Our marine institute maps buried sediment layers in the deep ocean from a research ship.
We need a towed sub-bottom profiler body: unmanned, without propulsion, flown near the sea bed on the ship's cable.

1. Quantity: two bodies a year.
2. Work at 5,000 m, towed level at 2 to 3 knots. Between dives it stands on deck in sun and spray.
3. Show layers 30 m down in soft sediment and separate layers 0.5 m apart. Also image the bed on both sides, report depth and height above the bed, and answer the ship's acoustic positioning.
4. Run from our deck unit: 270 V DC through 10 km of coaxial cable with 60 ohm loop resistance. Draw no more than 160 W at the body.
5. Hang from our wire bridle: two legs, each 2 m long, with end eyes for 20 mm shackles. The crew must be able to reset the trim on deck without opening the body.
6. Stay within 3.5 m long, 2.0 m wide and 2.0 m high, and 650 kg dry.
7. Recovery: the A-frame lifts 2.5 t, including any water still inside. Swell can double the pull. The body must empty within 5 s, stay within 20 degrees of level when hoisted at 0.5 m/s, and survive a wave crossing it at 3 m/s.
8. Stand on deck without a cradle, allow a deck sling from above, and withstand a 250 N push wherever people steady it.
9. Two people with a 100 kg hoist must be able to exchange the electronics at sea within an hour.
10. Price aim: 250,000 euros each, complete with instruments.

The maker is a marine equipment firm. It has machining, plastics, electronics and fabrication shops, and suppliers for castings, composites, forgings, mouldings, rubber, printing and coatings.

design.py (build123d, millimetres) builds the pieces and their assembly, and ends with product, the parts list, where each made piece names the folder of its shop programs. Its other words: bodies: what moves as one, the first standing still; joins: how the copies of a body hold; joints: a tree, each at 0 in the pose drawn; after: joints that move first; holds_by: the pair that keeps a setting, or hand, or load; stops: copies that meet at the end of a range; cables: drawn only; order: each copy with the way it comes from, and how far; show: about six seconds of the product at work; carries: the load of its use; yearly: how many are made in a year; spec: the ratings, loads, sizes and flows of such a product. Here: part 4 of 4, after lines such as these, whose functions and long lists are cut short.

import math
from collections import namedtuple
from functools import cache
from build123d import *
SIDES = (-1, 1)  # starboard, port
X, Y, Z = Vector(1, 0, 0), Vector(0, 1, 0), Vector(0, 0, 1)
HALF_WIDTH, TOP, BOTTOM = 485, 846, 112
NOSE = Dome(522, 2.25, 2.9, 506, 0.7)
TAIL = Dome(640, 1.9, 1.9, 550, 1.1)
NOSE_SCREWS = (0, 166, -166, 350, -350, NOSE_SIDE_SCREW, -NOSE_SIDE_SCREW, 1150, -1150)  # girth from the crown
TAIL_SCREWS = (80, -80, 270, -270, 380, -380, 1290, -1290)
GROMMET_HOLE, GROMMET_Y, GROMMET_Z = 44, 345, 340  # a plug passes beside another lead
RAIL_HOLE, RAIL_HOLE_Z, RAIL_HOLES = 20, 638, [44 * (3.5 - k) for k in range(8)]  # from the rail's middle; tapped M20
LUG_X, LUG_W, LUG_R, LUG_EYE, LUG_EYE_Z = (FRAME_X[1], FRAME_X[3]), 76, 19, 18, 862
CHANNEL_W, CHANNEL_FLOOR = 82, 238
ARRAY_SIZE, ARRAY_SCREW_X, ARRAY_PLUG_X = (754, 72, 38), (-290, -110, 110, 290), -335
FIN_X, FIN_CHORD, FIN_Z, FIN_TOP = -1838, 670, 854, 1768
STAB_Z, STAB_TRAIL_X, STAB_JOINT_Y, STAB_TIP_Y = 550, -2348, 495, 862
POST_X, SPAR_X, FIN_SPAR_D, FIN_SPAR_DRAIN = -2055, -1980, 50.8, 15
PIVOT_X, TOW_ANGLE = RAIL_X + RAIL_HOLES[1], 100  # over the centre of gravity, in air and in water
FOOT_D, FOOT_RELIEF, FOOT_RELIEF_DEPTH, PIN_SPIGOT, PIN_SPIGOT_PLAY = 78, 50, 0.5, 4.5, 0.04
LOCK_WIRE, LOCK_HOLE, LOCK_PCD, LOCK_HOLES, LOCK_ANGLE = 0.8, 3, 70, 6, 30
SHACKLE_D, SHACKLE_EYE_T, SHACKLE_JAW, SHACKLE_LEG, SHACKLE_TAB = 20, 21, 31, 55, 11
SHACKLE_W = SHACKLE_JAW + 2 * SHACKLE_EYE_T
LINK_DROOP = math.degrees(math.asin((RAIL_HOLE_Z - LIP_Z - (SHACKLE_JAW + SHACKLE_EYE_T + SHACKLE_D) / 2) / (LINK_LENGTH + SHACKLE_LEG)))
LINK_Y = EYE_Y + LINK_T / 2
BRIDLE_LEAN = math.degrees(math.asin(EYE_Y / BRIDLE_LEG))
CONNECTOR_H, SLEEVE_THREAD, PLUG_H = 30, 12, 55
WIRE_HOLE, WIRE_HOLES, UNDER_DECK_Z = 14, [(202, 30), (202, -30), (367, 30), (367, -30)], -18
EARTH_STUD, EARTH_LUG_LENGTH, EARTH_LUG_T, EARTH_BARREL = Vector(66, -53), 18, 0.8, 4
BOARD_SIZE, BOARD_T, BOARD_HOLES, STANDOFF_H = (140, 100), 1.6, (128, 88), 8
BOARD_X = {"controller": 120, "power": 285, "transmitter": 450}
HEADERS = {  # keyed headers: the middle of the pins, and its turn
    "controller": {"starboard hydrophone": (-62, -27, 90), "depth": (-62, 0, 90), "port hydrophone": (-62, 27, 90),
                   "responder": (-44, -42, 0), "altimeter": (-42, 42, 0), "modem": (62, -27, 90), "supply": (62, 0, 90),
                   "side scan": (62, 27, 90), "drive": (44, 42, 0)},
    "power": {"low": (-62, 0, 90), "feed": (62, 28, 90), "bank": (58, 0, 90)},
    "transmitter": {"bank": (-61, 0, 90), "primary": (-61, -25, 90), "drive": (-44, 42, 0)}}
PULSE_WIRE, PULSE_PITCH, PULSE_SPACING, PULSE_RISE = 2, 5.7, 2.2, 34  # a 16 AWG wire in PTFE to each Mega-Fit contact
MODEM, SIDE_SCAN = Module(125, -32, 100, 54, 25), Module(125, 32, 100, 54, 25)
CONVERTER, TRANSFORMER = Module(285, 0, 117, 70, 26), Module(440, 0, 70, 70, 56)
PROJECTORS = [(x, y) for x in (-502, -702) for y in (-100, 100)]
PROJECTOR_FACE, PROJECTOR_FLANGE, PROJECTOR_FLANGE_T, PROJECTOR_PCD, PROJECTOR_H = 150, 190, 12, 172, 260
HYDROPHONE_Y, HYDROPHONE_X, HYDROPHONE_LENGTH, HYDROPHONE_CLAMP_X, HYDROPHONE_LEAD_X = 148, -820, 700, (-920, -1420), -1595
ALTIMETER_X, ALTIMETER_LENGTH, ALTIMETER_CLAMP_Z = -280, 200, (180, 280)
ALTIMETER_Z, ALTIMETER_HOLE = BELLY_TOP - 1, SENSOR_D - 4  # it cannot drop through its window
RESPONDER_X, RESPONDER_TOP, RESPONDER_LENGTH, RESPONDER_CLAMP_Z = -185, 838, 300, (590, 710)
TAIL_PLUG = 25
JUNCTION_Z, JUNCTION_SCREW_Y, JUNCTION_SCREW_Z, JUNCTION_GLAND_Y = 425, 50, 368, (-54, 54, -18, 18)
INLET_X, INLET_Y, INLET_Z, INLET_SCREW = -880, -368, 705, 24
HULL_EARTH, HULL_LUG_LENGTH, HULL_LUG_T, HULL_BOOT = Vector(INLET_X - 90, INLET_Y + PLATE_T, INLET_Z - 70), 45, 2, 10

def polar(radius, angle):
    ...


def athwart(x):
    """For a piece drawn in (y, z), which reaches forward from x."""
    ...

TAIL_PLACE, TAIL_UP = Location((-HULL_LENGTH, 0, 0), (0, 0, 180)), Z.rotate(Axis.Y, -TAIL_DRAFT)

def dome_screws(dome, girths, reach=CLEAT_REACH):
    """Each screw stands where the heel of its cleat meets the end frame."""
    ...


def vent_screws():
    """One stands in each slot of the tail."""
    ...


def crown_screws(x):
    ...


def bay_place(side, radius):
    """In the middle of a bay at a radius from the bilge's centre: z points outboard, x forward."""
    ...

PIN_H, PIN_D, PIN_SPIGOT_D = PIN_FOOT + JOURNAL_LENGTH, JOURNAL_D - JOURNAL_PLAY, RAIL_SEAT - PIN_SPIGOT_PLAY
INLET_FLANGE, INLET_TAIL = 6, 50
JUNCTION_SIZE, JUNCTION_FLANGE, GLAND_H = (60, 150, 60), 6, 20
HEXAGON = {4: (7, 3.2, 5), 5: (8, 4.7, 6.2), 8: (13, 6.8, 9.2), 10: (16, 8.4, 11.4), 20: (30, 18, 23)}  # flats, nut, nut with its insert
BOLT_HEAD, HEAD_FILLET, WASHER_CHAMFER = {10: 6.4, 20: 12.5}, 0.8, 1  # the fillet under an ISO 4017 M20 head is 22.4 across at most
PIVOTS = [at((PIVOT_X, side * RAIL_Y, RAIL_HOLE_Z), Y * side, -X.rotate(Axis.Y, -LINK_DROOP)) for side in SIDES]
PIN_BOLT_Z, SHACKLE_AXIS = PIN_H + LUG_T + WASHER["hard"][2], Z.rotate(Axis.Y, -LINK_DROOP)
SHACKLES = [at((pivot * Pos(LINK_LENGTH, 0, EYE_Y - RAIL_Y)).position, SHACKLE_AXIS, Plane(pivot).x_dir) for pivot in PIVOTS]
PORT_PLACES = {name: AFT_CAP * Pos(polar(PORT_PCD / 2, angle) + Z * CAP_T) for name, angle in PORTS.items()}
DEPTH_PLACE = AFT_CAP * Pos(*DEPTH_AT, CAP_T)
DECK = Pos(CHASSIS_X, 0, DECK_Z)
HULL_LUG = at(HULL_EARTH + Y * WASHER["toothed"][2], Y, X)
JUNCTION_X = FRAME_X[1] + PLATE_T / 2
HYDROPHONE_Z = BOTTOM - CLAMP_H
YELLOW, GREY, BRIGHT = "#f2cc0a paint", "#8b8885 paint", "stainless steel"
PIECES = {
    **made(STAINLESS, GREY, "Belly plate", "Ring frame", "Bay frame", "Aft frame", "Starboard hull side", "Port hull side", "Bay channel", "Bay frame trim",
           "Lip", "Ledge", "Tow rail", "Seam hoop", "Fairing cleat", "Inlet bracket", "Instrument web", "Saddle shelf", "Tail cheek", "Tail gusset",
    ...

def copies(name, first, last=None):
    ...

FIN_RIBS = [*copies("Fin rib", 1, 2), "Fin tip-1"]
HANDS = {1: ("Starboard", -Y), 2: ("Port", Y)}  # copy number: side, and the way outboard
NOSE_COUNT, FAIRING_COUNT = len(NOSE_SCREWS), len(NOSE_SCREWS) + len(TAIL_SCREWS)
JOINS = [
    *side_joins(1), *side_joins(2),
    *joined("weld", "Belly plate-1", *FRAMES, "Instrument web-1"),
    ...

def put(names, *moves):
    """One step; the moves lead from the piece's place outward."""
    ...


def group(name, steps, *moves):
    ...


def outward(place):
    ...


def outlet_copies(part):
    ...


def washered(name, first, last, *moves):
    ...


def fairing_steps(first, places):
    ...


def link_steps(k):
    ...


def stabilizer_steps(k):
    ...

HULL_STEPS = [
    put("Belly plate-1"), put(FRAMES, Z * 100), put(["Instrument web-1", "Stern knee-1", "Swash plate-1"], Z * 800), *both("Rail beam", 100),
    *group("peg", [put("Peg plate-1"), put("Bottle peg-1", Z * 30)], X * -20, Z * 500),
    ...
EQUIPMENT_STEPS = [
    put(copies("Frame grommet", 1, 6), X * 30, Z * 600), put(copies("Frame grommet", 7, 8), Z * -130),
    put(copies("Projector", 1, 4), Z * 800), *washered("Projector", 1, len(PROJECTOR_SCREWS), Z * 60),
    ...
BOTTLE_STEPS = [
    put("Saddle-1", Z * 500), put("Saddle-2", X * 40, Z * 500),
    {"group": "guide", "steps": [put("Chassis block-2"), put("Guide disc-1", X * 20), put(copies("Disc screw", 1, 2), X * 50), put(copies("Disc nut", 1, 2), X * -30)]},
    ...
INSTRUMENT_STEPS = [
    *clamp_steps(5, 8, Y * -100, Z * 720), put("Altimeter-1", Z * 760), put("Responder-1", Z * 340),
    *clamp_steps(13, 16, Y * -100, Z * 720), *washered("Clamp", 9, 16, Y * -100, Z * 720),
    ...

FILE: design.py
CLOSING_STEPS = [
    put(["Cable plug-1", *outlet_copies("plug")], X * -30, Z * 450), *link_steps(1), *link_steps(2),
    put("Tail fairing-1", X * -500), *fairing_steps(NOSE_COUNT + 1, [TAIL_PLACE * place for place in dome_screws(TAIL, TAIL_SCREWS)]),
    *[put(f"Vent {kind}-{k}", outward(place) * 60) for k, place in enumerate(vent_screws(), 1) for kind in ("spacer", "washer", "screw")],
    *group("fin root", [put("Root flange-1"), put("Fin post-1", Z * -50), put("Root doubler-1", Z * -220), put("Tail dowel-1", X * -40), put("Root skin-1", Z * -380)], Z * 420),
    put("Post bolt-1", Z * 250),
    *stabilizer_steps(1), *stabilizer_steps(2),
    *group("fin", [put("Fin foot-1"), put("Fin spar-1", Z * 50), *[put(rib, Z * 950) for rib in FIN_RIBS],
                   put("Fin skin-1", Z * 950), put(copies("Fin boss", 1, 8), Z * 950)], Z * 100),
    put(copies("Fin screw", 1, 8), Z * 950), *[put(copies("Fin nut", 4 * k - 3, 4 * k), Z * -18, out * 300) for k, (_, out) in HANDS.items()],
    put("Nose-1", X * 400), *fairing_steps(1, dome_screws(NOSE, NOSE_SCREWS)),
    *group("cover", [put("Top cover-1"), put("Fore cover-1", X * 50), put("Cover strap-1", Z * -300)], Z * 400),
    *[put(f"Cover {kind}-{k}", outward(athwart(0) * place) * 60) for k, place in enumerate(2 * crown_screws(0), 1) for kind in ("spacer", "washer", "screw")],
    put(copies("Cover spacer", 7, 16), Z * 350), *washered("Cover", 7, 16, Z * 350),
]


# ---------------------------------------------------------------- harness

def cable(diameter, *corners, finish="black rubber", body="hull"):
    """A lead along straight runs, with bends of 3.6 diameters at the corners."""
    points = [Vector(corner) for corner in corners]
    ways = [(b - a).normalized() for a, b in zip(points, points[1:])]
    through = [[body, points[0], ways[0]]]
    for corner, before, after in zip(points[1:], ways, ways[1:]):
        back = 3.6 * diameter * math.tan(math.radians(before.get_angle(after) / 2))
        through += [[body, corner - before * back, before], [body, corner + after * back, after]]
    return {"d": diameter, "finish": finish, "through": through + [[body, points[-1], ways[-1]]]}


def mousing(shackle, body):
    """Seizing wire through the pin's eye and round the leg, so that the pin cannot unscrew."""
    eye, leg, clear = SHACKLE_W / 2 + SHACKLE_TAB, (SHACKLE_JAW + SHACKLE_EYE_T) / 2, SHACKLE_D / 2 + 1
    half = [(0, 1, eye), (0, clear + 1, eye), (SHACKLE_LEG - 12, clear, leg + clear), (SHACKLE_LEG - 12, clear, leg - clear)]
    return cable(1, *[(shackle * Pos(x, side * y, z)).position for side in (1, -1) for x, y, z in half[::side]], finish=BRIGHT, body=body)


def lock_wire(pivot):
    """Through the pin bolt's head and round the rim of the pin washer, laid so that it pulls the bolt tight."""
    head, flat = Z * (PIN_BOLT_Z + BOLT_HEAD[RAIL_HOLE] / 2), HEXAGON[RAIL_HOLE][0] / 2
    hole, rim, over, under = polar(LOCK_PCD / 2, LOCK_ANGLE), polar(FOOT_D / 2 + 2, LOCK_ANGLE), Z * PIN_BOLT_Z, Z * (PIN_H - 1.2)
    corners = [head - Y * flat, head + Y * (flat + 3), hole + over, hole + under, rim + under, rim + over]
    return cable(LOCK_WIRE, *[(pivot * Pos(corner)).position for corner in corners], finish=BRIGHT)


def from_plug(port, reach):
    """Straight aft out of a plug on the connector cap."""
    end = (PORT_PLACES[port] * Pos(0, 0, CONNECTOR_H - SLEEVE_THREAD + PLUG_H)).position
    return [end, end - X * reach]


def array_lead(side, port):
    plug_end, turn = ((bay_place(side, CHANNEL_FLOOR - reach) * Pos(ARRAY_PLUG_X, 0, 0)).position for reach in (TAIL_PLUG, 150))
    return cable(8, *from_plug(port, 80), turn, plug_end)


def hydrophone_lead(side, port):
    start, y = from_plug(port, 160), side * HYDROPHONE_Y
    return cable(8, *start, (start[1].X, y, start[1].Z), (start[1].X, y, 330), (HYDROPHONE_LEAD_X, y, 240), (HYDROPHONE_LEAD_X, y, HYDROPHONE_Z),
                 (HYDROPHONE_X - HYDROPHONE_LENGTH - TAIL_PLUG, y, HYDROPHONE_Z))


def forward_run(port, reach, y, z, end_x):
    """From the cap out to a row of grommets, and forward through them."""
    end, turn = from_plug(port, reach)
    return [end, turn, (turn.X, y * 0.6, turn.Z), (turn.X, y, z), (end_x, y, z)]


def header(board, name, rise):
    """A board's header, and the point above it where its lead turns."""
    x, y, _ = HEADERS[board][name]
    return [Vector(BOARD_X[board] + x, y, STANDOFF_H + BOARD_T + z) for z in (1, rise)]


def inner_port(place):
    """Where a fitting's pigtail leaves it inside the cap, in the chassis's coordinates."""
    return (DECK.inverse() * place * Pos(0, 0, -13)).position


def wire(diameter, colour, *corners):
    return cable(diameter, *[DECK.position + Vector(corner) for corner in corners], finish=f"{colour} plastic")


def pigtail(place, name, colour, rise):
    """From an upper port of the cap to a header of the controller."""
    start, (foot, turn) = inner_port(place), header("controller", name, rise)
    return wire(2.5, colour, start, (12, start.Y, start.Z), (40, turn.Y, turn.Z), turn, foot)


def deck_lead(diameter, colour, board, name, hole, module, end):
    """From a header down through a grommet of the chassis into one end of a module."""
    foot, turn = header(board, name, 28)
    return wire(diameter, colour, foot, turn, (*hole, turn.Z), (*hole, UNDER_DECK_Z), (module.x + end * module.length / 2, hole[1], UNDER_DECK_Z))


def under_lead(diameter, colour, port, module, y, z):
    """From a lower port of the cap to the near end of a module."""
    start = inner_port(PORT_PLACES[port])
    return wire(diameter, colour, start, (25, start.Y, start.Z), (58, y, z), (module.x - module.length / 2, y, z))


def earth_lead():
    """Bonds chassis and bottle to the tow cable's armour."""
    end = EARTH_STUD - Vector(EARTH_LUG_LENGTH, 0, (EARTH_BARREL + EARTH_LUG_T) / 2)
    return wire(2.5, "green and yellow", inner_port(PORT_PLACES["tow"]) + Z * 3, (24, end.Y, -27), end - X * 8, end)


def hull_earth_lead():
    end, y = (HULL_LUG * Pos(HULL_LUG_LENGTH, 0, (HULL_BOOT + HULL_LUG_T) / 2)).position, INLET_Y + INLET_TAIL - 15
    return cable(2.5, (INLET_X, y, INLET_Z - 8), (INLET_X, y, end.Z), end + X * 15, end, finish="green and yellow plastic")


def jumper(diameter, colour, first, second, rise):
    return wire(diameter, colour, *header(*first, rise), *header(*second, rise)[::-1])


def contacts(ways):
    """Row and way of each contact of a Mega-Fit plug, counted from its middle."""
    return [(side / 2, k - (ways - 1) / 2) for side in SIDES for k in range(ways)]


def pulse_contact(board, name, row, way, layer):
    """A wire's end in its contact, and the corner above it where it turns into its layer of the bundle."""
    return [point + Vector(row, way) * PULSE_PITCH for point in header(board, name, PULSE_RISE + layer * PULSE_SPACING)]


def bank_wire(row, way):
    return wire(PULSE_WIRE, "red", *pulse_contact("power", "bank", -row, way, row), *pulse_contact("transmitter", "bank", row, way, row)[::-1])


def primary_wire(row, way):
    """From the transmitter down through a grommet of the chassis into the transformer."""
    foot, turn = pulse_contact("transmitter", "primary", row, way, row)
    x, y, z = Vector(*WIRE_HOLES[3], UNDER_DECK_Z) + Vector(-row, way, -row) * PULSE_SPACING
    return wire(PULSE_WIRE, "red", foot, turn, (x, y, turn.Z), (x, y, z), (TRANSFORMER.x - TRANSFORMER.length / 2, y, z))


# Supply rails
#   270 V DC, 0.7 A: deck unit, tow cable, tow socket, tow lead, the modem's fused splitter, converter.
#   The body draws 160 W at most, so 10 km of coax (60 ohm) leave 228 V; the converter's 180 V allow 100 ohm.
#   48 V, 3 A: converter, power board (3 A fuse, 2 A charger, capacitor bank at 47 V, bleeder), transmitter.
#   A ping is 2 kW for 10 ms, four a second: 40 A, 8 A RMS. The 43 mF bank gives it and sags 9 V; the charger restores that in 190 ms.
#   12 V, 2 A: the power board's 2 A fuse and regulator, controller, modem; side-scan transceiver, altimeter and responder each behind a resettable fuse.
#   5 V and 3.3 V, 0.1 A: made on the controller for its chips and the depth sensor's bridge.
# Loads and sensors; the ping's 40 A run in single wires, and every other lead is a jacketed cable that carries its own return
#   Projectors: transmitter, matching transformer, projector feed, junction box, one lead each.
#   Ping current: read and amplified on the transmitter, then through the drive lead to the controller.
#   Hydrophone arrays: one screened lead each to the controller's receiver amplifiers.
#   Side-scan arrays: one lead each to the transceiver.
#   Altimeter (serial), responder (trigger), depth sensor (bridge, read to 2 cm against its own supply): one lead each to the controller.
#   Stop: the button on deck takes the 270 V off the cable, and the bleeder empties the bank. There is no motor or brake.
CABLES = [
    cable(10, *forward_run("tow", 40, -GROMMET_Y, GROMMET_Z + 6, INLET_X - 150), (INLET_X, -250, STAB_Z), (INLET_X, -250, INLET_Z),
          (INLET_X, INLET_Y + INLET_TAIL, INLET_Z), finish="orange plastic"),
    hull_earth_lead(),
    cable(10, *forward_run("projectors", 55, -GROMMET_Y, GROMMET_Z - 6, JUNCTION_X + 60), (JUNCTION_X + JUNCTION_SIZE[0] / 2, -160, JUNCTION_Z),
          (JUNCTION_X + JUNCTION_SIZE[0] / 2, -JUNCTION_SIZE[1] / 2 - GLAND_H, JUNCTION_Z)),
    *[cable(8, (JUNCTION_X - GLAND_H, gland, JUNCTION_Z), (JUNCTION_X - GLAND_H - 25, gland, JUNCTION_Z), (x, y, JUNCTION_Z), (x, y, BOTTOM + PROJECTOR_H))
      for gland, (x, y) in zip(JUNCTION_GLAND_Y, PROJECTORS)],
    hydrophone_lead(-1, "starboard hydrophone"), hydrophone_lead(1, "port hydrophone"),
    array_lead(-1, "starboard array"), array_lead(1, "port array"),
    cable(8, *forward_run("altimeter", 40, GROMMET_Y, GROMMET_Z + 5, ALTIMETER_X), (ALTIMETER_X, 150, 400), (ALTIMETER_X, 0, 400), (ALTIMETER_X, 0, ALTIMETER_Z + ALTIMETER_LENGTH + TAIL_PLUG)),
    cable(8, *forward_run("responder", 60, GROMMET_Y, GROMMET_Z - 5, RESPONDER_X + 85), (RESPONDER_X + 85, 0, 450), (RESPONDER_X, 0, 450), (RESPONDER_X, 0, RESPONDER_TOP - RESPONDER_LENGTH - TAIL_PLUG)),
    *[pigtail(PORT_PLACES[name], name, colour, rise) for name, colour, rise in (
        ("starboard hydrophone", "grey", 20), ("port hydrophone", "grey", 20), ("responder", "blue", 34), ("altimeter", "blue", 34))],
    pigtail(DEPTH_PLACE, "depth", "white", 22),
    under_lead(3, "orange", "tow", MODEM, MODEM.y, -15), earth_lead(),
    under_lead(3, "grey", "port array", SIDE_SCAN, SIDE_SCAN.y + 12, -15),
    under_lead(3, "grey", "starboard array", SIDE_SCAN, SIDE_SCAN.y - 12, -15),
    under_lead(4, "red", "projectors", TRANSFORMER, -20, -45),
    wire(3, "orange", (MODEM.x + MODEM.length / 2, -12, -14), (CONVERTER.x - CONVERTER.length / 2, -12, -14)),
    deck_lead(2.5, "blue", "controller", "side scan", WIRE_HOLES[0], SIDE_SCAN, 1),
    deck_lead(2.5, "blue", "controller", "modem", WIRE_HOLES[1], MODEM, 1),
    deck_lead(3, "red", "power", "feed", WIRE_HOLES[2], CONVERTER, 1),
    *[primary_wire(*contact) for contact in contacts(3)],
    jumper(3, "yellow", ("power", "low"), ("controller", "supply"), 25),
    *[bank_wire(*contact) for contact in contacts(2)],
    jumper(2.5, "white", ("controller", "drive"), ("transmitter", "drive"), 30),
    mousing(SHACKLES[0], "starboard shackle"), mousing(SHACKLES[1], "port shackle"), *map(lock_wire, PIVOTS),
]

# A link swings from the lip astern until its shackle meets the rail's gusset ahead; a shackle folds inward onto the cover, and outward onto the pin's washer
TOW_RANGE, UPRIGHT, SHACKLE_RANGE = 201.6, round(90 + LINK_DROOP), [-110.5, 64]
WEIGHT, WATER, SNATCH = 5600, 14300, 2  # newtons in air, of the 1,415 L that the hull holds when full, and how often a swell multiplies them
FIN_WAVE, STAB_WAVE, HAND = 3400, 1500, 250  # newtons, with 3 m/s across the surface; a hand's push
SLING_LEAN = 13  # of the aft leg of a deck sling on the lugs


def towing(angle, lean=BRIDLE_LEAN):
    """Both links at an angle above forward, with the shackles leaning in along the bridle's legs."""
    return {f"{hand.lower()} {joint}": round(value) for hand, _ in HANDS.values() for joint, value in (("bridle pivot", 180 + LINK_DROOP - angle), ("shackle pin", lean))}


def leg_load(k, side):
    """The pull of a bridle leg on its link's eye, when the flooded hull is snatched from the sea."""
    eye = Plane(SHACKLES[k - 1])
    way = eye.x_dir - Y * side * math.tan(math.radians(BRIDLE_LEAN))
    return {"on": f"Tow link-{k}", "newtons": round(SNATCH * (WEIGHT + WATER) / 2 * way.length), "way": way.normalized(), "at": eye.origin}


product = {
    "name": "Deep-towed sub-bottom profiler body",
    "yearly": 2,
    "pieces": PIECES,
    "bodies": {
        "hull": ["Belly plate-1"],
        **{f"{hand.lower()} link": [f"Tow link-{k}", f"Pivot bush-{k}"] for k, (hand, _) in HANDS.items()},
        **{f"{hand.lower()} shackle": [f"Shackle-{k}", f"Shackle pin-{k}"] for k, (hand, _) in HANDS.items()},
    },
    "joins": JOINS,
    "joints": [joint for hand, side, eye in zip(("starboard", "port"), SIDES, SHACKLES) for joint in (
        {"name": f"{hand} bridle pivot", "type": "hinge", "on": "hull", "moves": f"{hand} link",
         "at": [PIVOT_X, side * LINK_Y, RAIL_HOLE_Z], "axis": [0, 1, 0], "range": [0, TOW_RANGE], "holds_by": "load"},
        {"name": f"{hand} shackle pin", "type": "hinge", "on": f"{hand} link", "moves": f"{hand} shackle",
         "at": eye.position, "axis": SHACKLE_AXIS * side, "range": SHACKLE_RANGE,
         "after": {f"{hand} bridle pivot": UPRIGHT}, "holds_by": "load"})],
    "stops": [{"joint": f"{hand.lower()} bridle pivot", "at": 0, "between": [f"Shackle-{k}", f"Lip-{k}"]} for k, (hand, _) in HANDS.items()],
    "cables": CABLES,
    "order": HULL_STEPS + EQUIPMENT_STEPS + INSTRUMENT_STEPS + BOTTLE_STEPS + CLOSING_STEPS,
    "show": [{"move": towing(90), "seconds": 1.8}, {"move": towing(40), "seconds": 1.2},
             {"move": towing(TOW_ANGLE), "seconds": 1.2}, {"move": towing(180 + LINK_DROOP, 0), "seconds": 1.8}],
    # The hull leaves the sea full. The hoist acts through the upright links, straight above the pins
    "carries": [{"on": ["Tow pin-1", "Tow pin-2"], "newtons": WEIGHT + WATER, "way": [0, 0, 1]}],
    "spec": {
        "size": [3030, 2 * STAB_TIP_Y, FIN_TOP],
        "grams": 500000,  # an estimate
        "volts": 270,
        "watts": 160,  # while the bank recharges; about 120 on average
        "loads": [
            *({"on": f"Tow pin-{k}", "newtons": SNATCH * (WEIGHT + WATER) / 2, "way": [0, 0, 1], "at": [PIVOT_X, side * LINK_Y, RAIL_HOLE_Z]} for k, side in enumerate(SIDES, 1)),
            *(leg_load(k, side) for k, side in enumerate(SIDES, 1)),
            {"on": "Lifting lug-2", "newtons": WEIGHT, "way": Z.rotate(Axis.Y, SLING_LEAN), "at": [LUG_X[1], 0, LUG_EYE_Z + LUG_EYE / 2]},
            {"on": "Fin spar-1", "newtons": FIN_WAVE, "way": [0, 1, 0], "at": [POST_X, 0, (FIN_Z + FIN_TOP) / 2]},
            {"on": "Panel flange-1", "newtons": STAB_WAVE, "way": [0, 0, -1]},
            {"on": "Fin tip-1", "newtons": HAND, "way": [0, 1, 0]},
            {"on": "Panel tip-1", "newtons": HAND, "way": [0, 0, -1]}],
    },
}
